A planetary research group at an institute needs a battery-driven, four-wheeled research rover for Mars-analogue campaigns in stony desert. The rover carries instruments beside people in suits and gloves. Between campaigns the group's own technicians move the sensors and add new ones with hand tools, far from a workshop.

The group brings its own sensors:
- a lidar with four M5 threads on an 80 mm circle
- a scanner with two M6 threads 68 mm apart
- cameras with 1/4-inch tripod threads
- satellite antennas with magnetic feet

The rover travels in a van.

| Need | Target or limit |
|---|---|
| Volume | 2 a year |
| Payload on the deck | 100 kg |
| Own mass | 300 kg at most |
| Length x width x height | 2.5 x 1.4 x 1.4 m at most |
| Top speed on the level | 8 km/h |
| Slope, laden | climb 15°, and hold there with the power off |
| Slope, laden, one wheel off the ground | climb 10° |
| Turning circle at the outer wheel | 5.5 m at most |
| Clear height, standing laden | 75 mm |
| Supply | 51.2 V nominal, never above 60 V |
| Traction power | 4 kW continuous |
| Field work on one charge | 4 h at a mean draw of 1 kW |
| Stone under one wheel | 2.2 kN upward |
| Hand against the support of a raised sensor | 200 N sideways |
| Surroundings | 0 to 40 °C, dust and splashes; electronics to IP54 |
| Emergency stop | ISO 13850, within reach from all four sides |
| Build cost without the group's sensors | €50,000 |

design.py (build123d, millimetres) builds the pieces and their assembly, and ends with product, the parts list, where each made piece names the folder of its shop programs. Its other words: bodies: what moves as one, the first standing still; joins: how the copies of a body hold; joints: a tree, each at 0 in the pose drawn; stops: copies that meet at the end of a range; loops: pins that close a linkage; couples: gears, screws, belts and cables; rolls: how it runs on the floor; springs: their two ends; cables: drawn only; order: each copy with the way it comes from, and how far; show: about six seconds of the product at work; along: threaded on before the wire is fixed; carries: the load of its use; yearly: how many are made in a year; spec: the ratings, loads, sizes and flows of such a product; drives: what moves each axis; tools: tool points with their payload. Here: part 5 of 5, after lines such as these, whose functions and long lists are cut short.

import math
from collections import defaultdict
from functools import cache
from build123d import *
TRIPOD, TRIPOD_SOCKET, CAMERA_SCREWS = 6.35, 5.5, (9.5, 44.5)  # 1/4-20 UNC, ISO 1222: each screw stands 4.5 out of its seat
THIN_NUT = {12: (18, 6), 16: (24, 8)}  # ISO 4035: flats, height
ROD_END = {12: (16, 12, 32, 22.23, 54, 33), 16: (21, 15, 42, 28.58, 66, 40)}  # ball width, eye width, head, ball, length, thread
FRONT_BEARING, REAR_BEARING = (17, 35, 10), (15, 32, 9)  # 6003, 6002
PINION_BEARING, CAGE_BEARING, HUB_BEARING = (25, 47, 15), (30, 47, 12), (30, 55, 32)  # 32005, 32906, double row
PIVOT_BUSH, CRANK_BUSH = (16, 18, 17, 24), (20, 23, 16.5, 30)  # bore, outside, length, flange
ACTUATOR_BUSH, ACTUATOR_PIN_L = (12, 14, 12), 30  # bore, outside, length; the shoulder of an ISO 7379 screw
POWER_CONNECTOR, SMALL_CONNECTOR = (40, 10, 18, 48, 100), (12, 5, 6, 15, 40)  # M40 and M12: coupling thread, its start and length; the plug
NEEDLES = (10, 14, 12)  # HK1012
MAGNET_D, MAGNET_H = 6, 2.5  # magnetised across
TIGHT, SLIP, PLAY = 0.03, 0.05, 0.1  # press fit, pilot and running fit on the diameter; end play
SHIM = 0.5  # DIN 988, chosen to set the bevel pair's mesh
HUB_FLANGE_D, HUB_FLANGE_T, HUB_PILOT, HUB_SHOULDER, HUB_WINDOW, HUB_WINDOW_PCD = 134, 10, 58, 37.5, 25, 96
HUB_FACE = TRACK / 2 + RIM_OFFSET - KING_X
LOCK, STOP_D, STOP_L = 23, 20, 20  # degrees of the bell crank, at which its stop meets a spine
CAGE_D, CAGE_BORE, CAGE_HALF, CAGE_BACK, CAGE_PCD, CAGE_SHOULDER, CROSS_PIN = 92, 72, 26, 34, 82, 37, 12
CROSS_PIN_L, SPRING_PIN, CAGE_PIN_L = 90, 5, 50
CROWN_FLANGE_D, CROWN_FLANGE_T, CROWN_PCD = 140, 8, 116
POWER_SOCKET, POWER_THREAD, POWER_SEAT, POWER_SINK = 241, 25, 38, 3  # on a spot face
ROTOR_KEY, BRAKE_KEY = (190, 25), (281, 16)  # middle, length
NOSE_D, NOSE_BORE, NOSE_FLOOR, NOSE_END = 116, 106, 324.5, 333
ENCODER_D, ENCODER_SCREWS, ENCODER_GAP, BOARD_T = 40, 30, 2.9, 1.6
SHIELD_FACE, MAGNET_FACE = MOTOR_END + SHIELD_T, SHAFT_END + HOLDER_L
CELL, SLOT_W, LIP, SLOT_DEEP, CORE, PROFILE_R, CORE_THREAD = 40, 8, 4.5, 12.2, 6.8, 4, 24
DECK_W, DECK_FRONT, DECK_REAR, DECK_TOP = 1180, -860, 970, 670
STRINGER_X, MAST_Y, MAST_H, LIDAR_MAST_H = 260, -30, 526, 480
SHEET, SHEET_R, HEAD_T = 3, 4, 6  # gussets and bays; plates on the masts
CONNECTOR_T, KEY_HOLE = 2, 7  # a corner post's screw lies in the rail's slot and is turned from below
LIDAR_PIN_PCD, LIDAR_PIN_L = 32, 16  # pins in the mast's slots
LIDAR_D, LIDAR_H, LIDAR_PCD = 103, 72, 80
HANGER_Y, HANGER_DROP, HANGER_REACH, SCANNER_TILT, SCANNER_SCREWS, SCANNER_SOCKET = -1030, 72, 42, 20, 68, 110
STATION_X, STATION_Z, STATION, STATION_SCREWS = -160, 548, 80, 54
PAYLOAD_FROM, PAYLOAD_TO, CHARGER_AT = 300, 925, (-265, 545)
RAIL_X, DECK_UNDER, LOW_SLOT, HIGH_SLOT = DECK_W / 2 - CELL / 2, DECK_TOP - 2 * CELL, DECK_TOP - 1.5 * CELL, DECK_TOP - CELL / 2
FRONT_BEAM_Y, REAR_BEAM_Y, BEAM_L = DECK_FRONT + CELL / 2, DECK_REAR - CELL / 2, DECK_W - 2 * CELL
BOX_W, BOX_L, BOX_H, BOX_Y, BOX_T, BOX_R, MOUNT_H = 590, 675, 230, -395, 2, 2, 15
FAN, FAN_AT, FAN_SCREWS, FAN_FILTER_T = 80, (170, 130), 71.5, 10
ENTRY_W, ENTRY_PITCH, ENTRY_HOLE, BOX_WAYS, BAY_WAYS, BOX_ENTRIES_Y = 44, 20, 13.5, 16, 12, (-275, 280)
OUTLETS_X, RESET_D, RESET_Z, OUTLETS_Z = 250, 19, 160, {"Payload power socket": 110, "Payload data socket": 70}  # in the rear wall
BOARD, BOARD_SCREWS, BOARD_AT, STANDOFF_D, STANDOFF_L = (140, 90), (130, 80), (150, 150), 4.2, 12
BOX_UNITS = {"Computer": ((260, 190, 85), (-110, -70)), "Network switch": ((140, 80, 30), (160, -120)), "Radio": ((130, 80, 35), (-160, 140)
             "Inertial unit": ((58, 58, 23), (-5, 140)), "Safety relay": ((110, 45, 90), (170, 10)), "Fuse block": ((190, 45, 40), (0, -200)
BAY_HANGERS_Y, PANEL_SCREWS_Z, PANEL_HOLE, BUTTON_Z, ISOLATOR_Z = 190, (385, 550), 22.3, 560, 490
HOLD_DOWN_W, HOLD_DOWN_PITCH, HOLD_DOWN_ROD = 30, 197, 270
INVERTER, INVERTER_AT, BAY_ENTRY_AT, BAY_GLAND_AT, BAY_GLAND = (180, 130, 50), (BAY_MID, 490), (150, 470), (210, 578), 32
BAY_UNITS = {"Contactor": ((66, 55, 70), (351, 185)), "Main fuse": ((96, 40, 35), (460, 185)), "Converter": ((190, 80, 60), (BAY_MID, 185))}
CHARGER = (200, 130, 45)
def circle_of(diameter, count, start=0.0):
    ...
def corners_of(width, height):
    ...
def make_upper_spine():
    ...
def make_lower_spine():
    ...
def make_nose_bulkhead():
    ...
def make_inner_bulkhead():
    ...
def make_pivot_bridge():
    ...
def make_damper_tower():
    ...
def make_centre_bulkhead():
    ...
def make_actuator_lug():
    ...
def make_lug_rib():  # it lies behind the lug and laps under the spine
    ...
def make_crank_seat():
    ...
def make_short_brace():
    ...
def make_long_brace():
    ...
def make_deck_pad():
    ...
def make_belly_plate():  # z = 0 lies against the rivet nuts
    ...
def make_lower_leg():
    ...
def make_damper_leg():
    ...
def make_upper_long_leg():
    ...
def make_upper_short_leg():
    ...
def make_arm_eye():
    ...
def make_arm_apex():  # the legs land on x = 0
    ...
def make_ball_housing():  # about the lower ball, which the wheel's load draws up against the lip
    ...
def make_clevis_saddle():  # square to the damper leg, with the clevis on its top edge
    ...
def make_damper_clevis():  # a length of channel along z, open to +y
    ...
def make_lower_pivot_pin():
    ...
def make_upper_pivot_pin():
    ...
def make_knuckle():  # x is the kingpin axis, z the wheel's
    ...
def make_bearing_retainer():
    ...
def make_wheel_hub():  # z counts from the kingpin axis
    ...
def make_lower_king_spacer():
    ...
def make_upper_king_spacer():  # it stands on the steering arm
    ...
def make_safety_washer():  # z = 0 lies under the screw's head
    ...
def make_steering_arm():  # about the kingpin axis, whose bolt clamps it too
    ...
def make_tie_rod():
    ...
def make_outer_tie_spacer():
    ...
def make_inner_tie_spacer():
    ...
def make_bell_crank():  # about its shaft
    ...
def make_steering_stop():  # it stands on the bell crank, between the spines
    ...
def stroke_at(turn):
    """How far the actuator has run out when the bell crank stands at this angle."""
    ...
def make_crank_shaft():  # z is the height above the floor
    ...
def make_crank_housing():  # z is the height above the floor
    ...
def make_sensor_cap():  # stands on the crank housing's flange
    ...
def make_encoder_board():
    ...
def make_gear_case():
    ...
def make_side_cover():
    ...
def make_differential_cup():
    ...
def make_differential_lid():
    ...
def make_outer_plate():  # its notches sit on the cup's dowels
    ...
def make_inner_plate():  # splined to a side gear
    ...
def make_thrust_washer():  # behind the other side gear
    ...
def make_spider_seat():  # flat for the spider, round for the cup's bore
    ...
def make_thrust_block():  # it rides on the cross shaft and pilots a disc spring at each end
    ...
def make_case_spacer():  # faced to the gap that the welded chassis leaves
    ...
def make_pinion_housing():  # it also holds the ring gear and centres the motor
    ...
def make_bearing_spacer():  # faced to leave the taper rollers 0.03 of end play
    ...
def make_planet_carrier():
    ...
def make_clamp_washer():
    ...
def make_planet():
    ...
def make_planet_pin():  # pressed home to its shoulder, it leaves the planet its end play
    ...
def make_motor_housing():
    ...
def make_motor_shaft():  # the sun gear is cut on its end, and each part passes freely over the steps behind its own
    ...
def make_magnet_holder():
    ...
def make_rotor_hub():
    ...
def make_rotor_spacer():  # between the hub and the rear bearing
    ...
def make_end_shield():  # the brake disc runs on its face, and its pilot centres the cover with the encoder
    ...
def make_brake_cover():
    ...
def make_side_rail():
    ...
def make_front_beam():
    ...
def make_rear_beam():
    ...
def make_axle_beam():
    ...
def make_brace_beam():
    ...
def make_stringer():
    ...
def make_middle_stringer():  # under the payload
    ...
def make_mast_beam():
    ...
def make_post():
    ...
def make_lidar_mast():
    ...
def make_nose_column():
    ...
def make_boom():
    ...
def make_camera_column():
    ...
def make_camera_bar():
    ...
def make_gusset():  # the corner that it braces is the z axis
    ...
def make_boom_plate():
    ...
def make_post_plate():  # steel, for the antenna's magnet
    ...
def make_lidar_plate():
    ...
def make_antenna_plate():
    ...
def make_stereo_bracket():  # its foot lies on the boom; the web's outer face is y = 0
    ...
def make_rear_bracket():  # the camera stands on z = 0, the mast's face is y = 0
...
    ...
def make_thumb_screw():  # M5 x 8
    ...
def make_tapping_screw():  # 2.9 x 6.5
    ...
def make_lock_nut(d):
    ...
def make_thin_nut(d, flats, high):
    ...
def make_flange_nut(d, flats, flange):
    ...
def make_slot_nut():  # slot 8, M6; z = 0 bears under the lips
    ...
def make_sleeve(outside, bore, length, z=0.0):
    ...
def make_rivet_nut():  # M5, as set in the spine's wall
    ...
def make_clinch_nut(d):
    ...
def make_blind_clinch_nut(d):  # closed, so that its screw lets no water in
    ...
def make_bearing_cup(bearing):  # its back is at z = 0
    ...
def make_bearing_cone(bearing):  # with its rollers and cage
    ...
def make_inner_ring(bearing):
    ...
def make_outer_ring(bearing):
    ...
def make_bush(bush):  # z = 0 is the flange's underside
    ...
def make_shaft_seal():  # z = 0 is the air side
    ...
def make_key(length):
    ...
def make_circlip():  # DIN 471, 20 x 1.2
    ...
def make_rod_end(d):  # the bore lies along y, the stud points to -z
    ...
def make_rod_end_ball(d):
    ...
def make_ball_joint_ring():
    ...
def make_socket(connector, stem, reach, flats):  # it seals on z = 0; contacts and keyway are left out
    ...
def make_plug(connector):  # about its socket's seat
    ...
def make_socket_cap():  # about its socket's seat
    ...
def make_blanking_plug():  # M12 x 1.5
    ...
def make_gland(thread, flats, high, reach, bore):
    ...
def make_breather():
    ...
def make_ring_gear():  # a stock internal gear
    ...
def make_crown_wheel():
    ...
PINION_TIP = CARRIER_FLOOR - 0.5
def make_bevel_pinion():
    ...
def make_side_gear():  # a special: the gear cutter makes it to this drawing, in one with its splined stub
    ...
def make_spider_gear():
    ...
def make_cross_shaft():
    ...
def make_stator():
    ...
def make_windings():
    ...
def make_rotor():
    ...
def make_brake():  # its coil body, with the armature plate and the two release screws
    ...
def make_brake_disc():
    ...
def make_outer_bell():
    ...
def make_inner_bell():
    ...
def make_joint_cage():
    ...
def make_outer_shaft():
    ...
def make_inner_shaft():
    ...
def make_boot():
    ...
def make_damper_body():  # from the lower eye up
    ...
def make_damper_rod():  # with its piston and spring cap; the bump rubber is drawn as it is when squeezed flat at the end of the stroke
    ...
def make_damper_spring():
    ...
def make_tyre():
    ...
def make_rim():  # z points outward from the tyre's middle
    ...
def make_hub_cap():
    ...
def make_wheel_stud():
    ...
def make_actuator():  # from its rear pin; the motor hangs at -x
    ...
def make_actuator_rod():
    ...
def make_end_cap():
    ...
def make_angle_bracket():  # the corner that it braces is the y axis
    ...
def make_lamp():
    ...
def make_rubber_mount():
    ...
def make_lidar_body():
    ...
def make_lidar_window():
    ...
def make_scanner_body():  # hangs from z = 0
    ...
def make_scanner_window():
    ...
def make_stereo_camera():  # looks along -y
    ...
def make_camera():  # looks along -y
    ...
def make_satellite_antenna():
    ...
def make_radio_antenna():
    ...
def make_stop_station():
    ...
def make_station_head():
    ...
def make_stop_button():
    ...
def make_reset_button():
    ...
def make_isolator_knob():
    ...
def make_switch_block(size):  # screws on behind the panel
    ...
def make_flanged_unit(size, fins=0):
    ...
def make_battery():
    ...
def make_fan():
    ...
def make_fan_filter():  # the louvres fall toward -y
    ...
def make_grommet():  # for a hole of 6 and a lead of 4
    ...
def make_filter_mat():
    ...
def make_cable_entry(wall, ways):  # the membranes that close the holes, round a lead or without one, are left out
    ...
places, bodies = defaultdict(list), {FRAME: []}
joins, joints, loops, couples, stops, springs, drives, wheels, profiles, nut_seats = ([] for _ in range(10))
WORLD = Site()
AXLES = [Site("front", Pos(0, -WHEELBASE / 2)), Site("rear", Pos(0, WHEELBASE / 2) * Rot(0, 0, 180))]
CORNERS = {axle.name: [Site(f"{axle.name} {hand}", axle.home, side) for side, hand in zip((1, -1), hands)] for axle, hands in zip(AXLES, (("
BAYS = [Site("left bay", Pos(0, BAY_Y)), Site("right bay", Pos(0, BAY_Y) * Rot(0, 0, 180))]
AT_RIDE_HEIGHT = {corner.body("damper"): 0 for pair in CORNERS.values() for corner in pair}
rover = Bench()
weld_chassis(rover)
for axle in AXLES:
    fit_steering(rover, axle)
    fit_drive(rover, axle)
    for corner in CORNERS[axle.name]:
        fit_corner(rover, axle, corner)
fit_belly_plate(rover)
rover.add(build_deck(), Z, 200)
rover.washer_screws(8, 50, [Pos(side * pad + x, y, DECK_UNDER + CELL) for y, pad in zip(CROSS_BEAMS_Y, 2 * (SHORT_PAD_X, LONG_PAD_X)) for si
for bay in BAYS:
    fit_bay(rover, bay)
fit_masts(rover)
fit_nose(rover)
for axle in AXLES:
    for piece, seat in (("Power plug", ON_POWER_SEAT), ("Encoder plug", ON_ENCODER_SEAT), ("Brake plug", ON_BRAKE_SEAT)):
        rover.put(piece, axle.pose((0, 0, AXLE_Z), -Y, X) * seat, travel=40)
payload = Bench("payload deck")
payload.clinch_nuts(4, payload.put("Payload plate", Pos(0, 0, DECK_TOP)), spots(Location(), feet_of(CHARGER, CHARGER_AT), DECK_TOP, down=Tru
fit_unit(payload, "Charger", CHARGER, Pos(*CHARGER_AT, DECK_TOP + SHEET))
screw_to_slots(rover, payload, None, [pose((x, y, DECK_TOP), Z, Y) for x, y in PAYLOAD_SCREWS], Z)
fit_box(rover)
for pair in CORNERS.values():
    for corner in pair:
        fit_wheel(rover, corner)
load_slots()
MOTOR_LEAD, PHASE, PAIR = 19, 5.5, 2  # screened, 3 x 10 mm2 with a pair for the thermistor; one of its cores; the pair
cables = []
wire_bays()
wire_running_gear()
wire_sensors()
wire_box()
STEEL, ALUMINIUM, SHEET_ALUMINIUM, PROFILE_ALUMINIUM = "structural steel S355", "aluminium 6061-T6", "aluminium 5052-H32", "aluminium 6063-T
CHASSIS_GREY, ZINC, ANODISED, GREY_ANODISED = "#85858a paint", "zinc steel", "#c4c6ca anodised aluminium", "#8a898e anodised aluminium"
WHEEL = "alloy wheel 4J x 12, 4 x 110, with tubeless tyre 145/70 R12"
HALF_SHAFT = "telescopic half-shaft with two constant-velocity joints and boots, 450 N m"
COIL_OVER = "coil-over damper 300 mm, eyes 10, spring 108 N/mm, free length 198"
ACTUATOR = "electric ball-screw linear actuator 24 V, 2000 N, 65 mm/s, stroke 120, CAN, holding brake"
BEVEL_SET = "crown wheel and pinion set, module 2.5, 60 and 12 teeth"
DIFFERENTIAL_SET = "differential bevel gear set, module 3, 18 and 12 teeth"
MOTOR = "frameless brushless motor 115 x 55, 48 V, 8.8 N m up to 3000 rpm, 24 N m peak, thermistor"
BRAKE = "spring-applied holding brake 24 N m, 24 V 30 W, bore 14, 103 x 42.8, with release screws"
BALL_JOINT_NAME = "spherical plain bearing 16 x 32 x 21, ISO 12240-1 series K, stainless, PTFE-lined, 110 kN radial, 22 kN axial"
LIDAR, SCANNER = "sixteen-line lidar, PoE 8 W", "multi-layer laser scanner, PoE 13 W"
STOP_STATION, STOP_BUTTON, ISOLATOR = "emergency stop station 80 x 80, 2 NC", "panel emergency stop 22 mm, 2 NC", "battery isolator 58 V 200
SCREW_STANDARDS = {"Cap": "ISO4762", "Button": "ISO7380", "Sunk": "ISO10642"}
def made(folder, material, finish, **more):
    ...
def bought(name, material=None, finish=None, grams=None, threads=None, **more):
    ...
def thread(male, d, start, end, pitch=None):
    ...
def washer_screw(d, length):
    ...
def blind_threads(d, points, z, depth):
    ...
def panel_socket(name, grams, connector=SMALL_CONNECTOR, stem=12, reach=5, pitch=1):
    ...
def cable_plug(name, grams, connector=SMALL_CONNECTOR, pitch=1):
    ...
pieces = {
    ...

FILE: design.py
    "Rear beam": made("rear_beam", PROFILE_ALUMINIUM, ANODISED),
    "Axle beam": made("axle_beam", PROFILE_ALUMINIUM, ANODISED),
    "Brace beam": made("brace_beam", PROFILE_ALUMINIUM, ANODISED),
    "Stringer": made("stringer", PROFILE_ALUMINIUM, ANODISED),
    "Middle stringer": made("middle_stringer", PROFILE_ALUMINIUM, ANODISED),
    "Mast beam": made("mast_beam", PROFILE_ALUMINIUM, ANODISED),
    "Post": made("post", PROFILE_ALUMINIUM, ANODISED),
    "Lidar mast": made("lidar_mast", PROFILE_ALUMINIUM, ANODISED),
    "Nose column": made("nose_column", PROFILE_ALUMINIUM, ANODISED),
    "Boom": made("boom", PROFILE_ALUMINIUM, ANODISED),
    "Camera column": made("camera_column", PROFILE_ALUMINIUM, ANODISED),
    "Camera bar": made("camera_bar", PROFILE_ALUMINIUM, ANODISED),
    "Gusset": made("gusset", SHEET_ALUMINIUM, ANODISED),
    "Boom plate": made("boom_plate", SHEET_ALUMINIUM, ANODISED),
    "Station plate": made("station_plate", SHEET_ALUMINIUM, ANODISED),
    "Payload plate": made("payload_plate", SHEET_ALUMINIUM, ANODISED),
    "Equipment plate": made("equipment_plate", SHEET_ALUMINIUM, ANODISED),
    "Lidar plate": made("lidar_plate", SHEET_ALUMINIUM, ANODISED),
    "Antenna plate": made("antenna_plate", SHEET_ALUMINIUM, ANODISED),
    "Hold-down bar": made("hold_down", SHEET_ALUMINIUM, ANODISED),
    "Box tub": made("box_tub", SHEET_ALUMINIUM, "#d9dadc paint"),
    "Box lid": made("box_lid", SHEET_ALUMINIUM, "#d9dadc paint"),
    "Lid gasket": made("lid_gasket", "foam", "black foam"),
    "Bay tray": made("bay_tray", SHEET_ALUMINIUM, CHASSIS_GREY),
    "Bay wall": made("bay_wall", SHEET_ALUMINIUM, CHASSIS_GREY),
    "Bay hood": made("bay_hood", SHEET_ALUMINIUM, CHASSIS_GREY),
    "Side panel": made("side_panel", SHEET_ALUMINIUM, "white paint"),
    "Bay lid": made("bay_lid", SHEET_ALUMINIUM, "black paint"),
    "Bay gasket": made("bay_gasket", "foam", "black foam"),
    "Tyre": bought(WHEEL, "rubber", "#4a4240 rubber", 4600),
    "Rim": bought(WHEEL, "aluminium", "silver paint", 4400),
    "Hub cap": bought("snap-in wheel centre cap 58", "ASA", "grey plastic", 15),
    "Wheel stud": bought("knurled wheel stud M10 x 1.25", "steel", "zinc steel", 28, [thread(True, 10, (0, 0, HUB_FLANGE_T + 2), (0, 0, 34), 1.25)]),
    "Wheel nut": bought("flanged wheel nut M10 x 1.25", "steel", "zinc steel", 12, [thread(False, 10, (0, 0, 0), (0, 0, 10), 1.25)]),
    "Hub nut": bought("self-locking axle nut M14 x 1.5", "steel", "zinc steel", 30, [thread(False, 14, (0, 0, 0), (0, 0, 14), 1.5)]),
    "Outer bell": bought(HALF_SHAFT, "steel", "steel", 720, [thread(True, 14, (0, 0, HUB_FACE - 2), (0, 0, HUB_FACE + 18), 1.5)]),
    "Inner bell": bought(HALF_SHAFT, "steel", "steel", 620),
    "Joint cage": bought(HALF_SHAFT, "steel", "steel", 150),
    "Outer shaft": bought(HALF_SHAFT, "steel", "black paint", 700),
    "Inner shaft": bought(HALF_SHAFT, "steel", "black paint", 670),
    "Boot": bought(HALF_SHAFT, "rubber", "black rubber", 50),
    "Cage pin": bought("slotted spring pin ISO 8752 5 x 50", "spring steel", "blackened steel", 4.7),
    "Spring pin": bought("slotted spring pin ISO 8752 5 x 32", "spring steel", "blackened steel", 3),
    "Lidar pin": bought("slotted spring pin ISO 8752 8 x 16", "spring steel", "blackened steel", 3.7),
    "Clutch dowel": bought("hardened dowel pin 6 m6 x 24, steel, ISO 8734", "hardened steel, 60 HRC", "ground steel", 5.3),
    "Disc spring": bought("disc spring 31.5 x 16.3 x 1.75 to DIN 2093, free height 2.45, 3870 N at 1.93", "spring steel", "blackened steel", 7.8),
    "Damper body": bought(COIL_OVER, "steel", "black paint", 850),
    "Damper rod": bought(COIL_OVER, "steel", "black paint", 600),
    "Damper spring": bought(COIL_OVER, "spring steel", "#2c2238 paint", 640),
    "Rod end M16": bought("rod end M16, male, right-hand, bore 16, heat-treated 42CrMo4, 65 kN", "zinc steel", "zinc steel", 131.8, [thread(True, 16, (0, 0, -ROD_END[16][4]), (0, 0, ROD_END[16][5] - ROD_END[16][4]))]),
    "Rod end ball M16": bought("rod end M16, male, right-hand, bore 16, heat-treated 42CrMo4, 65 kN", "bearing steel", "chrome", 53.2),
    "Ball joint ring": bought(BALL_JOINT_NAME, "stainless steel", "stainless steel", 28),
    "Ball joint ball": bought(BALL_JOINT_NAME, "stainless steel", "chrome", 53.2),
    "Rod end M12": bought("rod end M12, male, right-hand, bore 12, 19 kN", "zinc steel", "zinc steel", 59, [thread(True, 12, (0, 0, -ROD_END[12][4]), (0, 0, ROD_END[12][5] - ROD_END[12][4]))]),
    "Rod end ball M12": bought("rod end M12, male, right-hand, bore 12, 19 kN", "bearing steel", "chrome", 26),
    "Pivot bush": bought("flanged composite bush 16 x 18 x 17, flange 24", "mild steel strip with sintered bronze and PTFE lining", "tin-plated steel", 8.2),
    "Crank bush": bought("flanged composite bush 20 x 23 x 16.5, flange 30", "mild steel strip with sintered bronze and PTFE lining", "tin-plated steel", 16),
    "Actuator bush": bought("wrapped composite bush 12 x 14 x 12", "mild steel strip with sintered bronze and PTFE lining", "tin-plated steel", 3.5),
    "Actuator pin": bought("socket shoulder screw to ISO 7379, shoulder 12 x 30, thread M10, class 12.9", "steel, class 12.9", "blackened steel", 49.1, [thread(True, 10, (0, 0, -ACTUATOR_PIN_L - 3), (0, 0, -ACTUATOR_PIN_L - 16))]),
    "Actuator": bought(ACTUATOR, "aluminium", "dark grey paint", 2400),
    "Actuator rod": bought(ACTUATOR, "stainless steel", "chrome", 650),
    "Ring gear": bought("stock internal gear, module 1, 100 teeth, 130 x 10, six holes 5.5 on 118", "steel C45", "blackened steel", 400),
    "Crown wheel": bought(BEVEL_SET, "hardened steel", "steel", 1350, blind_threads(8, circle_of(CROWN_PCD, 6), CAGE_BACK, -10)),
    "Bevel pinion": bought(BEVEL_SET, "hardened steel", "steel", 300, blind_threads(8, [(0, 0)], PINION_TIP, -18)),
    "Side gear": bought(DIFFERENTIAL_SET, "hardened steel", "steel", 350),
    "Spider gear": bought(DIFFERENTIAL_SET, "hardened steel", "steel", 65),
    "Cross shaft": bought("hardened differential cross shaft 12 x 90 with two pin holes", "hardened steel", "steel", 76),
    "Pinion shim": bought("shim ring 25 x 35 x 0.5, steel, DIN 988", "steel", "steel", 1.8),
    "Cage shim": bought("shim ring 30 x 42 x 0.5, steel, DIN 988", "steel", "steel", 2.7),
    "Motor bearing inner ring": bought("BEARING 6003"),
    "Motor bearing outer ring": bought("BEARING 6003"),
    "Shield bearing inner ring": bought("BEARING 6002"),
    "Shield bearing outer ring": bought("BEARING 6002"),
    "Cage bearing cup": bought("taper roller bearing 32906, 30 x 47 x 12", "bearing steel", "steel", 24),
    "Cage bearing cone": bought("taper roller bearing 32906, 30 x 47 x 12", "bearing steel", "steel", 48),
    "Hub bearing inner ring": bought("sealed double-row wheel bearing 30 x 55 x 32", "bearing steel", "steel", 100),
    "Hub bearing outer ring": bought("sealed double-row wheel bearing 30 x 55 x 32", "bearing steel", "steel", 190),
    "Pinion bearing cup": bought("taper roller bearing 32005, 25 x 47 x 15", "bearing steel", "steel", 36),
    "Pinion bearing cone": bought("taper roller bearing 32005, 25 x 47 x 15", "bearing steel", "steel", 74),
    "Needle bearing": bought("drawn cup needle bearing HK1012, 10 x 14 x 12", "bearing steel", "steel", 5),
    "Shaft seal": bought("rotary shaft seal 20 x 35 x 7, type AS, nbr", "rubber", "black rubber", 9),
    "Breather": bought("breather plug M12", "brass", "brass", 25, [thread(True, 12, (0, 0, 0), (0, 0, -10))]),
    "Stator": bought(MOTOR, "laminated silicon steel", "steel", 1305),
    "Windings": bought(MOTOR, "copper", "copper", 825),
    "Rotor": bought(MOTOR, "steel ring with neodymium magnets", "nickel", 700),
    "Brake": bought(BRAKE, "mild steel S235", "zinc steel", 1356),
    "Brake disc": bought(BRAKE, "steel hub, aluminium disc with linings", "black linings", 144),
    "Key 5x25": bought("parallel key DIN6885 A 5 x 5 x 25, steel C45", "steel C45", "steel", 4.7),
    "Key 5x16": bought("parallel key DIN6885 A 5 x 5 x 16, steel C45", "steel C45", "steel", 2.9),
    "Encoder magnet": bought("MAGNET 6x2.5"),
    "Circlip": bought("shaft circlip DIN 471 20 x 1.2, groove 19 x 1.3", "spring steel", "blackened spring steel", 1.3, flexible=True),
    "Board spacer": bought("nylon spacer sleeve 3.2 x 6 x 6", "PA6", "white plastic", 0.14),
    "Gland M32": bought("nylon cable gland M32 x 1.5 with sealing ring, for 11 to 21 mm, IP68", "PA6", "black plastic", 34, [thread(True, BAY_GLAND, (0, 0, 0), (0, 0, -10), 1.5)]),
    "Gland nut": bought("nylon locknut M32 x 1.5", "PA6", "black plastic", 5, [thread(False, BAY_GLAND, (0, 0, 0), (0, 0, 7), 1.5)]),
    "Power socket": panel_socket("motor connector M40, panel, screw-in M25, 3 x 75 A and signal contacts, keyed, IP67", 150, POWER_CONNECTOR, POWER_THREAD, 8, 1.5),
    "Power plug": cable_plug("motor cable plug M40, 3 x 75 A and signal contacts, keyed, cable 13 to 21 mm, IP67", 260, POWER_CONNECTOR, 1.5),
    "Encoder socket": panel_socket("circular connector M12 A, 12 pins, panel, screw-in with pigtail, 30 V, 1.5 A, IP67", 12),
    "Encoder plug": cable_plug("moulded cable plug M12 A, 12 pins, screened, IP67", 15),
    "Brake socket": panel_socket("circular connector M12 B, 4 pins, panel, screw-in with pigtail, 60 V, 4 A, IP67", 12),
    "Brake plug": cable_plug("moulded cable plug M12 B, 4 pins, IP67", 15),
    "Payload power socket": panel_socket("circular connector M12 L, panel, with sealing ring, 63 V, 16 A, IP67", 14),
    "Payload data socket": panel_socket("circular connector M12 X, panel, with sealing ring, gigabit Ethernet, IP67", 14),
    "Socket nut": bought("panel nut M12 x 1.5", "brass", "nickel", 2, [thread(False, 12, (0, 0, 0), (0, 0, 3), 1.5)]),
    "Socket cap": cable_plug("sealing cap for a circular connector M12, IP67", 2),
    "Reset button": bought("panel push button 19 mm with sealing ring, momentary, flush, 5 A, IP67", "stainless steel", "stainless steel", 18, [thread(True, RESET_D, (0, 0, 0), (0, 0, -14), 1)]),
    "Reset nut": bought("panel nut M19 x 1", "brass", "nickel", 3.4, [thread(False, RESET_D, (0, 0, 0), (0, 0, 3), 1)]),
    "Release plug": bought("blanking plug M12 x 1.5 with sealing ring, IP68", "PA6", "black plastic", 1.3, [thread(True, 12, (0, 0, 0), (0, 0, -6), 1.5)]),
    "Box cable entry": bought("snap-in membrane cable entry plate, 16 ways, IP65, for a 2 mm wall", "TPE", "black plastic", 52),
    "Bay cable entry": bought("snap-in membrane cable entry plate, 12 ways, IP65, for a 3 mm wall", "TPE", "black plastic", 40),
    "Grommet": bought("rubber grommet for a 6 mm hole, 6 x 4", "rubber", "black rubber", 0.2),
    "Fan filter": bought("louvred fan filter 80 with mat and gasket, IP54", "ASA", "light grey plastic", 35),
    "Black end cap": bought("profile end cap 40 x 40", "PA6-GF30", "black plastic", 7),
    "Grey end cap": bought("profile end cap 40 x 40, grey", "PA6-GF30", "#c4c6ca plastic", 7),
    "Angle bracket": bought("die-cast angle bracket 40 x 40 for profile, slot 8", "aluminium", "aluminium", 45),
    "Lamp": bought("LED lamp 12 V 5 W", "PC", "#1c1c30 plastic", 35),
    "Lidar": bought(LIDAR, "aluminium", "silver paint", 720, blind_threads(5, circle_of(LIDAR_PCD, 4), 0, 10)),
    "Lidar window": bought(LIDAR, "PC", "black plastic", 90),
    "Scanner": bought(SCANNER, "aluminium", "light grey paint", 850, blind_threads(6, circle_of(SCANNER_SCREWS, 2), 0, 14)),
    "Scanner window": bought(SCANNER, "PC", "black plastic", 350),
    "Stereo camera": bought("stereo camera, 120 mm base, USB 5 V 2 W", "aluminium", "black paint", 170, blind_threads(TRIPOD, [(0, 0)], 0, TRIPOD_SOCKET)),
    "Camera": bought("machine-vision camera with lens, PoE 3 W", "aluminium", "black paint", 260, blind_threads(TRIPOD, [(0, 0)], 0, TRIPOD_SOCKET)),
    "Satellite antenna": bought("GNSS antenna with magnet base", "ABS", "dark grey plastic", 60),
    "Radio antenna": bought("self-adhesive flat radio antenna 2.4 and 5 GHz", "ABS", "dark grey plastic", 55),
    "Stop station": bought(STOP_STATION, "ABS", "#e8a020 plastic", 160, blind_threads(4, [(x, -STATION / 4) for x, _ in circle_of(STATION_SCREWS, 2)], 0, 9)),
    "Station head": bought(STOP_STATION, "PA6", "red plastic", 28),
    "Stop button": bought(STOP_BUTTON, "PA6", "red plastic", 32, [thread(True, 22, (0, 0, -2), (0, 0, -16), 1)]),
    "Stop contacts": bought(STOP_BUTTON, "PA6", "black plastic", 45, [thread(False, 22, (0, 0, 0), (0, 0, 15), 1)]),
    "Stop label": bought("yellow emergency-stop backing disc 60", "PVC", "#e8a020 plastic", 3),
    "Isolator knob": bought(ISOLATOR, "PA6", "dark grey plastic", 45, [thread(True, 22, (0, 0, -1), (0, 0, -15), 1)]),
    "Isolator": bought(ISOLATOR, "PA6-GF30", "black plastic", 210, [thread(False, 22, (0, 0, 0), (0, 0, 15), 1)]),
    "Battery": bought("LiFePO4 battery 25.6 V 100 Ah, 100 A and 200 A peak, with protection circuit and thermistor", "ABS", "black plastic", 20000),
    "Motor controller": bought("brushless motor controller 48 V, 80 A rated, 150 A peak, CAN, safe torque off, with key input, precharge and brake output", "aluminium", "black paint", 1500),
    "Contactor": bought("sealed contactor 200 A with mirror contact, coil 24 V 2 W", "PA6-GF30", "black plastic", 430),
    "Main fuse": bought("fuse holder with 150 A, 30 A, 15 A and 5 A fuses, 58 V", "PA6-GF30", "black plastic", 150),
    "Converter": bought("DC-DC converter 48 V to 24 V, 40 A, with 12 V outlet", "aluminium", "aluminium", 1300),
    "Charger": bought("battery charger 58.4 V 8 A, IP67, with fused and earthed mains inlet", "aluminium", "#2f62b0 paint", 1700),
    "Computer": bought("fanless industrial computer 24 V 120 W", "aluminium", "dark grey paint", 4200),
    "Network switch": bought("PoE network switch, 8 ports, 24 V 60 W", "aluminium", "black paint", 400),
    "Radio": bought("data radio and GNSS receiver 24 V 10 W", "aluminium", "white paint", 420),
    "Inertial unit": bought("inertial unit, USB 5 V 1 W", "aluminium", "orange paint", 70),
    "Safety relay": bought("two-channel safety relay 24 V 3 W, seven safety contacts of 6 A, monitored reset", "PA6", "yellow plastic", 260),
    "Fuse block": bought("blade fuse block with bus terminals, 12 ways, 32 V 100 A", "PA6", "black plastic", 320),
    "Fan": bought("axial fan 80 x 80 x 25, 12 V 2 W, tapped frame", "PBT", "black plastic", 85, blind_threads(4, corners_of(FAN_SCREWS, FAN_SCREWS), 0, 25)),
    "Filter mat": bought("self-adhesive dust filter mat", "foam", "black foam", 8),
    "Rubber mount": bought("rubber mount 25 x 15, stud M6 x 10 and tapped hole", "rubber and steel", "black rubber", 25, [thread(True, 6, (0, 0, 0), (0, 0, -10)), *blind_threads(6, [(0, 0)], MOUNT_H, -8)]),
    "Slot nut": bought("T-slot nut for profile, slot 8, M6, drop-in with ball, steel", "mild steel", "zinc steel", 13.9, [thread(False, 6, (0, 0, 1.2), (0, 0, -6.4))]),
    "Flange bolt M8x20": bought("hex flange bolt M8 x 20, class 8.8, zinc plated, DIN 6921", "steel, class 8.8", "zinc steel", 17.1, [thread(True, 8, (0, 0, -2.5), (0, 0, -20))]),
    "Thumb screw": bought("knurled thumb screw M5 x 8", "steel", "blackened steel", 15, [thread(True, 5, (0, 0, 0), (0, 0, -8))]),
    "Tapping screw": bought("TAPPING 2.9x6.5"),
    "Hold-down rod": bought("ROD M6x270"),
    "Clinch nut M4": bought("CLINCH M4"),
    "Clinch nut M5": bought("CLINCH M5"),
    "Clinch nut M6": bought("CLINCH M6"),
    "Blind clinch nut M4": bought("closed-end self-clinching nut M4 for sheet from 1 mm", "stainless steel", "stainless steel", 1.3, blind_threads(4, [(0, 0)], -0.9, 9.4)),
    "Blind clinch nut": bought("closed-end self-clinching nut M5 for sheet from 1 mm", "stainless steel", "stainless steel", 1.7, blind_threads(5, [(0, 0)], -0.9, 9.4)),
    "Rivet nut": bought("blind rivet nut M5, reduced head, sheet 0.5-3, steel", "zinc steel", "zinc steel", 1.6, blind_threads(5, [(0, 0)], -9.8, 5.5), set=True),
    "Slot connector": bought("profile fastening set, slot 8: button head screw M8 x 25 with clamp plate", "steel, class 10.9", "zinc steel", 19, [thread(True, 8, (0, 0, -1), (0, 0, CONNECTOR_T - 25))]),
    "Short camera screw": bought("button head screw 1/4-20 x 3/8", "stainless steel", "stainless steel", 3.4, [thread(True, TRIPOD, (0, 0, 0), (0, 0, -CAMERA_SCREWS[0]))]),
    "Long camera screw": bought("flanged button head screw 1/4-20 x 1 3/4", "stainless steel", "stainless steel", 11, [thread(True, TRIPOD, (0, 0, -19), (0, 0, -CAMERA_SCREWS[1]))]),
    "Washer screw M6x50": washer_screw(6, 50),
    "Washer screw M8x50": washer_screw(8, 50),
    "Washer screw M8x60": washer_screw(8, 60),
    "Washer screw M8x100": washer_screw(8, 100),
    "Standoff": bought("STANDOFF M3x12"),
    "Lock nut M6": bought("ISO7040 M6"),
    "Lock nut M10": bought("ISO7040 M10"),
    "Jam nut M12": bought("ISO4035 M12"),
    "Jam nut M16": bought("ISO4035 M16"),
    **{name: bought(f"{SCREW_STANDARDS[name.split()[0]]} {name.split()[-1]}") for name in places if name.split()[0] in SCREW_STANDARDS and " screw M" in name},
}


def copies(name, piece):
    return [piece.moved(place) for place in places[name]]


if __name__ == "__main__":
    assembly = Compound(children=[
        *copies("Upper spine", make_upper_spine()),  # Upper spine
        *copies("Lower spine", make_lower_spine()),  # Lower spine
        *copies("Nose bulkhead", make_nose_bulkhead()),  # Nose bulkhead
        *copies("Inner bulkhead", make_inner_bulkhead()),  # Inner bulkhead
        *copies("Pivot bridge", make_pivot_bridge()),  # Pivot bridge
        *copies("Damper tower", make_damper_tower()),  # Damper tower
        *copies("Centre bulkhead", make_centre_bulkhead()),  # Centre bulkhead
        *copies("Actuator lug", make_actuator_lug()),  # Actuator lug
        *copies("Lug rib", make_lug_rib()),  # Lug rib
        *copies("Crank seat", make_crank_seat()),  # Crank seat
        *copies("Short brace", make_short_brace()),  # Short brace
        *copies("Long brace", make_long_brace()),  # Long brace
        *copies("Deck pad", make_deck_pad()),  # Deck pad
        *copies("Belly plate", make_belly_plate()),  # Belly plate
        *copies("Lower leg", make_lower_leg()),  # Lower leg
        *copies("Damper leg", make_damper_leg()),  # Damper leg
        *copies("Upper long leg", make_upper_long_leg()),  # Upper long leg
        *copies("Upper short leg", make_upper_short_leg()),  # Upper short leg
        *copies("Arm eye", make_arm_eye()),  # Arm eye
        *copies("Arm apex", make_arm_apex()),  # Arm apex
        *copies("Ball housing", make_ball_housing()),  # Ball housing
        *copies("Clevis saddle", make_clevis_saddle()),  # Clevis saddle
        *copies("Damper clevis", make_damper_clevis()),  # Damper clevis
        *copies("Lower pivot pin", make_lower_pivot_pin()),  # Lower pivot pin
        *copies("Upper pivot pin", make_upper_pivot_pin()),  # Upper pivot pin
        *copies("Wheel hub", make_wheel_hub()),  # Wheel hub
        *copies("Lower king spacer", make_lower_king_spacer()),  # Lower king spacer
        *copies("Upper king spacer", make_upper_king_spacer()),  # Upper king spacer
        *copies("Safety washer", make_safety_washer()),  # Safety washer
        *copies("Steering stop", make_steering_stop()),  # Steering stop
        *copies("Tie rod", make_tie_rod()),  # Tie rod
        *copies("Outer tie spacer", make_outer_tie_spacer()),  # Outer tie spacer
        *copies("Inner tie spacer", make_inner_tie_spacer()),  # Inner tie spacer
        *copies("Bearing retainer", make_bearing_retainer()),  # Bearing retainer
        *copies("Steering arm", make_steering_arm()),  # Steering arm
        *copies("Bell crank", make_bell_crank()),  # Bell crank
        *copies("Post plate", make_post_plate()),  # Post plate
        *copies("Stereo bracket", make_stereo_bracket()),  # Stereo bracket
        *copies("Rear bracket", make_rear_bracket()),  # Rear bracket
        *copies("Scanner hanger", make_scanner_hanger()),  # Scanner hanger
        *copies("Crank shaft", make_crank_shaft()),  # Crank shaft
        *copies("Knuckle", make_knuckle()),  # Knuckle
        *copies("Crank housing", make_crank_housing()),  # Crank housing
        *copies("Gear case", make_gear_case()),  # Gear case
        *copies("Side cover", make_side_cover()),  # Side cover
        *copies("Case spacer", make_case_spacer()),  # Case spacer
        *copies("Pinion housing", make_pinion_housing()),  # Pinion housing
        *copies("Motor housing", make_motor_housing()),  # Motor housing
        *copies("Brake cover", make_brake_cover()),  # Brake cover
        *copies("Rotor hub", make_rotor_hub()),  # Rotor hub
        *copies("Rotor spacer", make_rotor_spacer()),  # Rotor spacer
        *copies("Magnet holder", make_magnet_holder()),  # Magnet holder
        *copies("Sensor cap", make_sensor_cap()),  # Sensor cap
        *copies("Encoder board", make_encoder_board()),  # Encoder board
        *copies("Motor encoder board", make_encoder_board()),  # Motor encoder board
        *copies("Controller board", make_controller_board()),  # Controller board
        *copies("Differential cup", make_differential_cup()),  # Differential cup
        *copies("Differential lid", make_differential_lid()),  # Differential lid
        *copies("Outer plate", make_outer_plate()),  # Outer plate
        *copies("Inner plate", make_inner_plate()),  # Inner plate
        *copies("Thrust washer", make_thrust_washer()),  # Thrust washer
        *copies("Spider seat", make_spider_seat()),  # Spider seat
        *copies("Thrust block", make_thrust_block()),  # Thrust block
        *copies("Bearing spacer", make_bearing_spacer()),  # Bearing spacer
        *copies("Clamp washer", make_clamp_washer()),  # Clamp washer
        *copies("Planet carrier", make_planet_carrier()),  # Planet carrier
        *copies("End shield", make_end_shield()),  # End shield
        *copies("Planet", make_planet()),  # Planet
        *copies("Planet pin", make_planet_pin()),  # Planet pin
        *copies("Motor shaft", make_motor_shaft()),  # Motor shaft
        *copies("Side rail", make_side_rail()),  # Side rail
        *copies("Front beam", make_front_beam()),  # Front beam
        *copies("Rear beam", make_rear_beam()),  # Rear beam
        *copies("Axle beam", make_axle_beam()),  # Axle beam
        *copies("Brace beam", make_brace_beam()),  # Brace beam
        *copies("Stringer", make_stringer()),  # Stringer
        *copies("Middle stringer", make_middle_stringer()),  # Middle stringer
        *copies("Mast beam", make_mast_beam()),  # Mast beam

        *copies("Post", make_post()),  # Post
        *copies("Lidar mast", make_lidar_mast()),  # Lidar mast
        *copies("Nose column", make_nose_column()),  # Nose column
        *copies("Boom", make_boom()),  # Boom
        *copies("Camera column", make_camera_column()),  # Camera column
        *copies("Camera bar", make_camera_bar()),  # Camera bar
        *copies("Gusset", make_gusset()),  # Gusset
        *copies("Boom plate", make_boom_plate()),  # Boom plate
        *copies("Station plate", make_station_plate()),  # Station plate
        *copies("Payload plate", make_payload_plate()),  # Payload plate
        *copies("Equipment plate", make_equipment_plate()),  # Equipment plate
        *copies("Lidar plate", make_lidar_plate()),  # Lidar plate
        *copies("Antenna plate", make_antenna_plate()),  # Antenna plate
        *copies("Hold-down bar", make_hold_down()),  # Hold-down bar
        *copies("Box tub", make_box_tub()),  # Box tub
        *copies("Box lid", make_box_lid()),  # Box lid
        *copies("Lid gasket", make_lid_gasket()),  # Lid gasket
        *copies("Bay tray", make_bay_tray()),  # Bay tray
        *copies("Bay wall", make_bay_wall()),  # Bay wall
        *copies("Bay hood", make_bay_hood()),  # Bay hood
        *copies("Side panel", make_side_panel()),  # Side panel
        *copies("Bay lid", make_bay_lid()),  # Bay lid
        *copies("Bay gasket", make_bay_gasket()),  # Bay gasket
        *copies("Tyre", make_tyre()),  # Tyre
        *copies("Rim", make_rim()),  # Rim
        *copies("Hub cap", make_hub_cap()),  # Hub cap
        *copies("Wheel stud", make_wheel_stud()),  # Wheel stud
        *copies("Wheel nut", make_flange_nut(10, 15, 21.8)),  # Wheel nut
        *copies("Hub nut", make_flange_nut(14, 21, 29.9)),  # Hub nut
        *copies("Outer bell", make_outer_bell()),  # Outer bell
        *copies("Inner bell", make_inner_bell()),  # Inner bell
        *copies("Joint cage", make_joint_cage()),  # Joint cage
        *copies("Outer shaft", make_outer_shaft()),  # Outer shaft
        *copies("Inner shaft", make_inner_shaft()),  # Inner shaft
        *copies("Boot", make_boot()),  # Boot
        *copies("Cage pin", make_sleeve(SPRING_PIN, 3, CAGE_PIN_L)),  # Cage pin
        *copies("Spring pin", make_sleeve(SPRING_PIN, 3, 32)),  # Spring pin
        *copies("Lidar pin", make_sleeve(SLOT_W, 5, LIDAR_PIN_L)),  # Lidar pin
        *copies("Clutch dowel", make_dowel()),  # Clutch dowel
        *copies("Disc spring", make_disc_spring()),  # Disc spring
        *copies("Damper body", make_damper_body()),  # Damper body
        *copies("Damper rod", make_damper_rod()),  # Damper rod
        *copies("Damper spring", make_damper_spring()),  # Damper spring
        *copies("Rod end M16", make_rod_end(16)),  # Rod end M16
        *copies("Rod end ball M16", make_rod_end_ball(16)),  # Rod end ball M16
        *copies("Ball joint ring", make_ball_joint_ring()),  # Ball joint ring
        *copies("Ball joint ball", make_rod_end_ball(16)),  # Ball joint ball
        *copies("Rod end M12", make_rod_end(12)),  # Rod end M12
        *copies("Rod end ball M12", make_rod_end_ball(12)),  # Rod end ball M12
        *copies("Pivot bush", make_bush(PIVOT_BUSH)),  # Pivot bush
        *copies("Crank bush", make_bush(CRANK_BUSH)),  # Crank bush
        *copies("Actuator bush", make_sleeve(ACTUATOR_BUSH[1], ACTUATOR_BUSH[0] + SLIP, ACTUATOR_BUSH[2])),  # Actuator bush
        *copies("Actuator pin", make_shoulder_screw()),  # Actuator pin
        *copies("Actuator", make_actuator()),  # Actuator
        *copies("Actuator rod", make_actuator_rod()),  # Actuator rod
        *copies("Ring gear", make_ring_gear()),  # Ring gear
        *copies("Crown wheel", make_crown_wheel()),  # Crown wheel
        *copies("Bevel pinion", make_bevel_pinion()),  # Bevel pinion
        *copies("Side gear", make_side_gear()),  # Side gear
        *copies("Spider gear", make_spider_gear()),  # Spider gear
        *copies("Cross shaft", make_cross_shaft()),  # Cross shaft
        *copies("Pinion shim", make_sleeve(35, 25.1, SHIM)),  # Pinion shim
        *copies("Cage shim", make_sleeve(42, CAGE_BEARING[0] + PLAY, SHIM)),  # Cage shim
        *copies("Motor bearing inner ring", make_inner_ring(FRONT_BEARING)),  # Motor bearing inner ring
        *copies("Motor bearing outer ring", make_outer_ring(FRONT_BEARING)),  # Motor bearing outer ring
        *copies("Shield bearing inner ring", make_inner_ring(REAR_BEARING)),  # Shield bearing inner ring
        *copies("Shield bearing outer ring", make_outer_ring(REAR_BEARING)),  # Shield bearing outer ring
        *copies("Cage bearing cup", make_bearing_cup(CAGE_BEARING)),  # Cage bearing cup
        *copies("Cage bearing cone", make_bearing_cone(CAGE_BEARING)),  # Cage bearing cone
        *copies("Hub bearing inner ring", make_inner_ring(HUB_BEARING)),  # Hub bearing inner ring
        *copies("Hub bearing outer ring", make_outer_ring(HUB_BEARING)),  # Hub bearing outer ring
        *copies("Pinion bearing cup", make_bearing_cup(PINION_BEARING)),  # Pinion bearing cup
        *copies("Pinion bearing cone", make_bearing_cone(PINION_BEARING)),  # Pinion bearing cone
        *copies("Needle bearing", make_sleeve(NEEDLES[1], NEEDLES[0] + SLIP, NEEDLES[2])),  # Needle bearing
        *copies("Shaft seal", make_shaft_seal()),  # Shaft seal
        *copies("Breather", make_breather()),  # Breather
        *copies("Stator", make_stator()),  # Stator
        *copies("Windings", make_windings()),  # Windings
        *copies("Rotor", make_rotor()),  # Rotor
        *copies("Brake", make_brake()),  # Brake
        *copies("Brake disc", make_brake_disc()),  # Brake disc
        *copies("Key 5x25", make_key(ROTOR_KEY[1])),  # Key 5x25
        *copies("Key 5x16", make_key(BRAKE_KEY[1])),  # Key 5x16
        *copies("Encoder magnet", make_sleeve(MAGNET_D, 0, MAGNET_H)),  # Encoder magnet
        *copies("Circlip", make_circlip()),  # Circlip
        *copies("Board spacer", make_sleeve(6, 3.2, NOSE_FLOOR - MAGNET_FACE - ENCODER_GAP - BOARD_T)),  # Board spacer
        *copies("Gland M32", make_gland(BAY_GLAND, 36, 35, 10, MOTOR_LEAD + 0.5)),  # Gland M32
        *copies("Gland nut", make_thin_nut(BAY_GLAND, 41, 7)),  # Gland nut
        *copies("Power socket", make_socket(POWER_CONNECTOR, POWER_THREAD, 8, 32)),  # Power socket
        *copies("Power plug", make_plug(POWER_CONNECTOR)),  # Power plug
        *copies("Encoder socket", make_socket(SMALL_CONNECTOR, 12, 5, 14)),  # Encoder socket
        *copies("Encoder plug", make_plug(SMALL_CONNECTOR)),  # Encoder plug
        *copies("Brake socket", make_socket(SMALL_CONNECTOR, 12, 5, 14)),  # Brake socket
        *copies("Brake plug", make_plug(SMALL_CONNECTOR)),  # Brake plug
        *copies("Payload power socket", make_socket(SMALL_CONNECTOR, 12, 5, 14)),  # Payload power socket
        *copies("Payload data socket", make_socket(SMALL_CONNECTOR, 12, 5, 14)),  # Payload data socket
        *copies("Socket nut", make_thin_nut(12, 15, 3)),  # Socket nut
        *copies("Socket cap", make_socket_cap()),  # Socket cap
        *copies("Reset button", make_reset_button()),  # Reset button
        *copies("Reset nut", make_thin_nut(RESET_D, 22, 3)),  # Reset nut
        *copies("Release plug", make_blanking_plug()),  # Release plug
        *copies("Box cable entry", make_cable_entry(BOX_T, BOX_WAYS)),  # Box cable entry
        *copies("Bay cable entry", make_cable_entry(SHEET, BAY_WAYS)),  # Bay cable entry
        *copies("Grommet", make_grommet()),  # Grommet
        *copies("Fan filter", make_fan_filter()),  # Fan filter
        *copies("Black end cap", make_end_cap()),  # Black end cap
        *copies("Grey end cap", make_end_cap()),  # Grey end cap
        *copies("Angle bracket", make_angle_bracket()),  # Angle bracket
        *copies("Lamp", make_lamp()),  # Lamp
        *copies("Lidar", make_lidar_body()),  # Lidar
        *copies("Lidar window", make_lidar_window()),  # Lidar window
        *copies("Scanner", make_scanner_body()),  # Scanner
        *copies("Scanner window", make_scanner_window()),  # Scanner window
        *copies("Stereo camera", make_stereo_camera()),  # Stereo camera
        *copies("Camera", make_camera()),  # Camera
        *copies("Satellite antenna", make_satellite_antenna()),  # Satellite antenna
        *copies("Radio antenna", make_radio_antenna()),  # Radio antenna
        *copies("Stop station", make_stop_station()),  # Stop station
        *copies("Station head", make_station_head()),  # Station head
        *copies("Stop button", make_stop_button()),  # Stop button
        *copies("Stop contacts", make_switch_block((40, 32, 46))),  # Stop contacts
        *copies("Stop label", make_sleeve(60, PANEL_HOLE, 1)),  # Stop label
        *copies("Isolator knob", make_isolator_knob()),  # Isolator knob
        *copies("Isolator", make_switch_block((62, 62, 48))),  # Isolator
        *copies("Battery", make_battery()),  # Battery
        *copies("Motor controller", make_flanged_unit(INVERTER)),  # Motor controller
        *copies("Contactor", make_flanged_unit(BAY_UNITS["Contactor"][0])),  # Contactor
        *copies("Main fuse", make_flanged_unit(BAY_UNITS["Main fuse"][0])),  # Main fuse
        *copies("Converter", make_flanged_unit(BAY_UNITS["Converter"][0], 12)),  # Converter
        *copies("Charger", make_flanged_unit(CHARGER, 10)),  # Charger
        *copies("Computer", make_flanged_unit(BOX_UNITS["Computer"][0], 16)),  # Computer
        *copies("Network switch", make_flanged_unit(BOX_UNITS["Network switch"][0])),  # Network switch
        *copies("Radio", make_flanged_unit(BOX_UNITS["Radio"][0])),  # Radio
        *copies("Inertial unit", make_flanged_unit(BOX_UNITS["Inertial unit"][0])),  # Inertial unit
        *copies("Safety relay", make_flanged_unit(BOX_UNITS["Safety relay"][0])),  # Safety relay
        *copies("Fuse block", make_flanged_unit(BOX_UNITS["Fuse block"][0])),  # Fuse block
        *copies("Fan", make_fan()),  # Fan
        *copies("Filter mat", make_filter_mat()),  # Filter mat
        *copies("Rubber mount", make_rubber_mount()),  # Rubber mount
        *copies("Slot nut", make_slot_nut()),  # Slot nut
        *copies("Flange bolt M8x20", make_flange_bolt()),  # Flange bolt M8x20
        *copies("Thumb screw", make_thumb_screw()),  # Thumb screw
        *copies("Tapping screw", make_tapping_screw()),  # Tapping screw
        *copies("Hold-down rod", make_sleeve(6, 0, HOLD_DOWN_ROD, -HOLD_DOWN_ROD)),  # Hold-down rod
        *copies("Clinch nut M4", make_clinch_nut(4)),  # Clinch nut M4
        *copies("Clinch nut M5", make_clinch_nut(5)),  # Clinch nut M5
        *copies("Clinch nut M6", make_clinch_nut(6)),  # Clinch nut M6
        *copies("Blind clinch nut M4", make_blind_clinch_nut(4)),  # Blind clinch nut M4
        *copies("Blind clinch nut", make_blind_clinch_nut(5)),  # Blind clinch nut
        *copies("Rivet nut", make_rivet_nut()),  # Rivet nut
        *copies("Slot connector", make_slot_connector()),  # Slot connector
        *copies("Short camera screw", make_button_screw(TRIPOD, CAMERA_SCREWS[0])),  # Short camera screw
        *copies("Long camera screw", make_flanged_screw(TRIPOD, CAMERA_SCREWS[1])),  # Long camera screw
        *copies("Washer screw M6x50", make_washer_screw(6, 50)),  # Washer screw M6x50
        *copies("Washer screw M8x50", make_washer_screw(8, 50)),  # Washer screw M8x50
        *copies("Washer screw M8x60", make_washer_screw(8, 60)),  # Washer screw M8x60
        *copies("Washer screw M8x100", make_washer_screw(8, 100)),  # Washer screw M8x100
        *copies("Standoff", make_sleeve(STANDOFF_D, 3, STANDOFF_L)),  # Standoff
        *copies("Lock nut M6", make_lock_nut(6)),  # Lock nut M6
        *copies("Lock nut M10", make_lock_nut(10)),  # Lock nut M10
        *copies("Jam nut M12", make_thin_nut(12, *THIN_NUT[12])),  # Jam nut M12
        *copies("Jam nut M16", make_thin_nut(16, *THIN_NUT[16])),  # Jam nut M16
        *copies("Button screw M4x8", make_button_screw(4, 8)),  # Button screw M4x8
        *copies("Button screw M4x10", make_button_screw(4, 10)),  # Button screw M4x10
        *copies("Button screw M4x20", make_button_screw(4, 20)),  # Button screw M4x20
        *copies("Button screw M5x8", make_button_screw(5, 8)),  # Button screw M5x8
        *copies("Button screw M5x12", make_button_screw(5, 12)),  # Button screw M5x12
        *copies("Button screw M5x20", make_button_screw(5, 20)),  # Button screw M5x20
        *copies("Button screw M6x12", make_button_screw(6, 12)),  # Button screw M6x12
        *copies("Button screw M6x14", make_button_screw(6, 14)),  # Button screw M6x14
        *copies("Button screw M6x16", make_button_screw(6, 16)),  # Button screw M6x16
        *copies("Cap screw M3x6", make_cap_screw(3, 6)),  # Cap screw M3x6
        *copies("Cap screw M3x12", make_cap_screw(3, 12)),  # Cap screw M3x12
        *copies("Cap screw M4x10", make_cap_screw(4, 10)),  # Cap screw M4x10
        *copies("Cap screw M4x20", make_cap_screw(4, 20)),  # Cap screw M4x20
        *copies("Cap screw M5x16", make_cap_screw(5, 16)),  # Cap screw M5x16
        *copies("Cap screw M5x50", make_cap_screw(5, 50)),  # Cap screw M5x50
        *copies("Cap screw M6x16", make_cap_screw(6, 16)),  # Cap screw M6x16
        *copies("Cap screw M6x20", make_cap_screw(6, 20)),  # Cap screw M6x20
        *copies("Cap screw M6x25", make_cap_screw(6, 25)),  # Cap screw M6x25
        *copies("Cap screw M8x16", make_cap_screw(8, 16)),  # Cap screw M8x16
        *copies("Cap screw M8x25", make_cap_screw(8, 25)),  # Cap screw M8x25
        *copies("Cap screw M10x30", make_cap_screw(10, 30)),  # Cap screw M10x30
        *copies("Cap screw M10x40", make_cap_screw(10, 40)),  # Cap screw M10x40
        *copies("Cap screw M10x50", make_cap_screw(10, 50)),  # Cap screw M10x50
        *copies("Cap screw M10x55", make_cap_screw(10, 55)),  # Cap screw M10x55
        *copies("Cap screw M12x35", make_cap_screw(12, 35)),  # Cap screw M12x35
        *copies("Cap screw M12x45", make_cap_screw(12, 45)),  # Cap screw M12x45
        *copies("Cap screw M16x80", make_cap_screw(16, 80)),  # Cap screw M16x80
        *copies("Sunk screw M5x16", make_sunk_screw(5, 16)),  # Sunk screw M5x16
        *copies("Sunk screw M8x20", make_sunk_screw(8, 20)),  # Sunk screw M8x20
        *copies("Sunk screw M8x25", make_sunk_screw(8, 25)),  # Sunk screw M8x25
    ])


def driving(front, rear, roll, lift=()):
    return {"front steering": front, "rear steering": rear, "roll": roll, **AT_RIDE_HEIGHT, **dict(lift)}


STEER = int(-stroke_at(LOCK))  # just short of the stops
LOADS = [{"on": "Tyre-3", "newtons": 2200, "way": [0, 0, 1]},
         {"on": "Post-1", "newtons": 200, "way": [0, 1, 0], "at": [-RAIL_X, REAR_BEAM_Y, DECK_TOP + MAST_H]}]  # a hand

product = {
    "name": "Four-wheel-steered planetary research rover",
    "yearly": 2,
    "pieces": pieces,
    "bodies": bodies,
    "joins": joins,
    "joints": joints,
    "loops": loops,
    "couples": couples,
    "stops": stops,
    "springs": springs,
    "drives": drives,
    "cables": cables,
    "rolls": {"along": [0, -1, 0], "wheels": wheels},
    "tools": [{"on": "Payload plate-1", "at": [0, (PAYLOAD_FROM + PAYLOAD_TO) / 2, DECK_TOP + SHEET], "payload_kg": 100}],
    "carries": [{"on": ["Payload plate-1"], "newtons": 1000}],
    "order": rover.steps,
    "show": [
        {"move": driving(0, 0, 500), "seconds": 1.2},
        {"move": driving(STEER, STEER, 900), "seconds": 1.3},
        {"move": driving(-STEER, STEER, 1300), "seconds": 1.5},
        {"move": driving(0, 0, 1600, {"front left damper": -15, "rear right damper": -15}), "seconds": 1},
        {"move": driving(0, 0, 1900), "seconds": 1},
    ],
    "spec": {"grams": 300000, "volts": 51.2, "watts": 4000, "loads": LOADS},
}
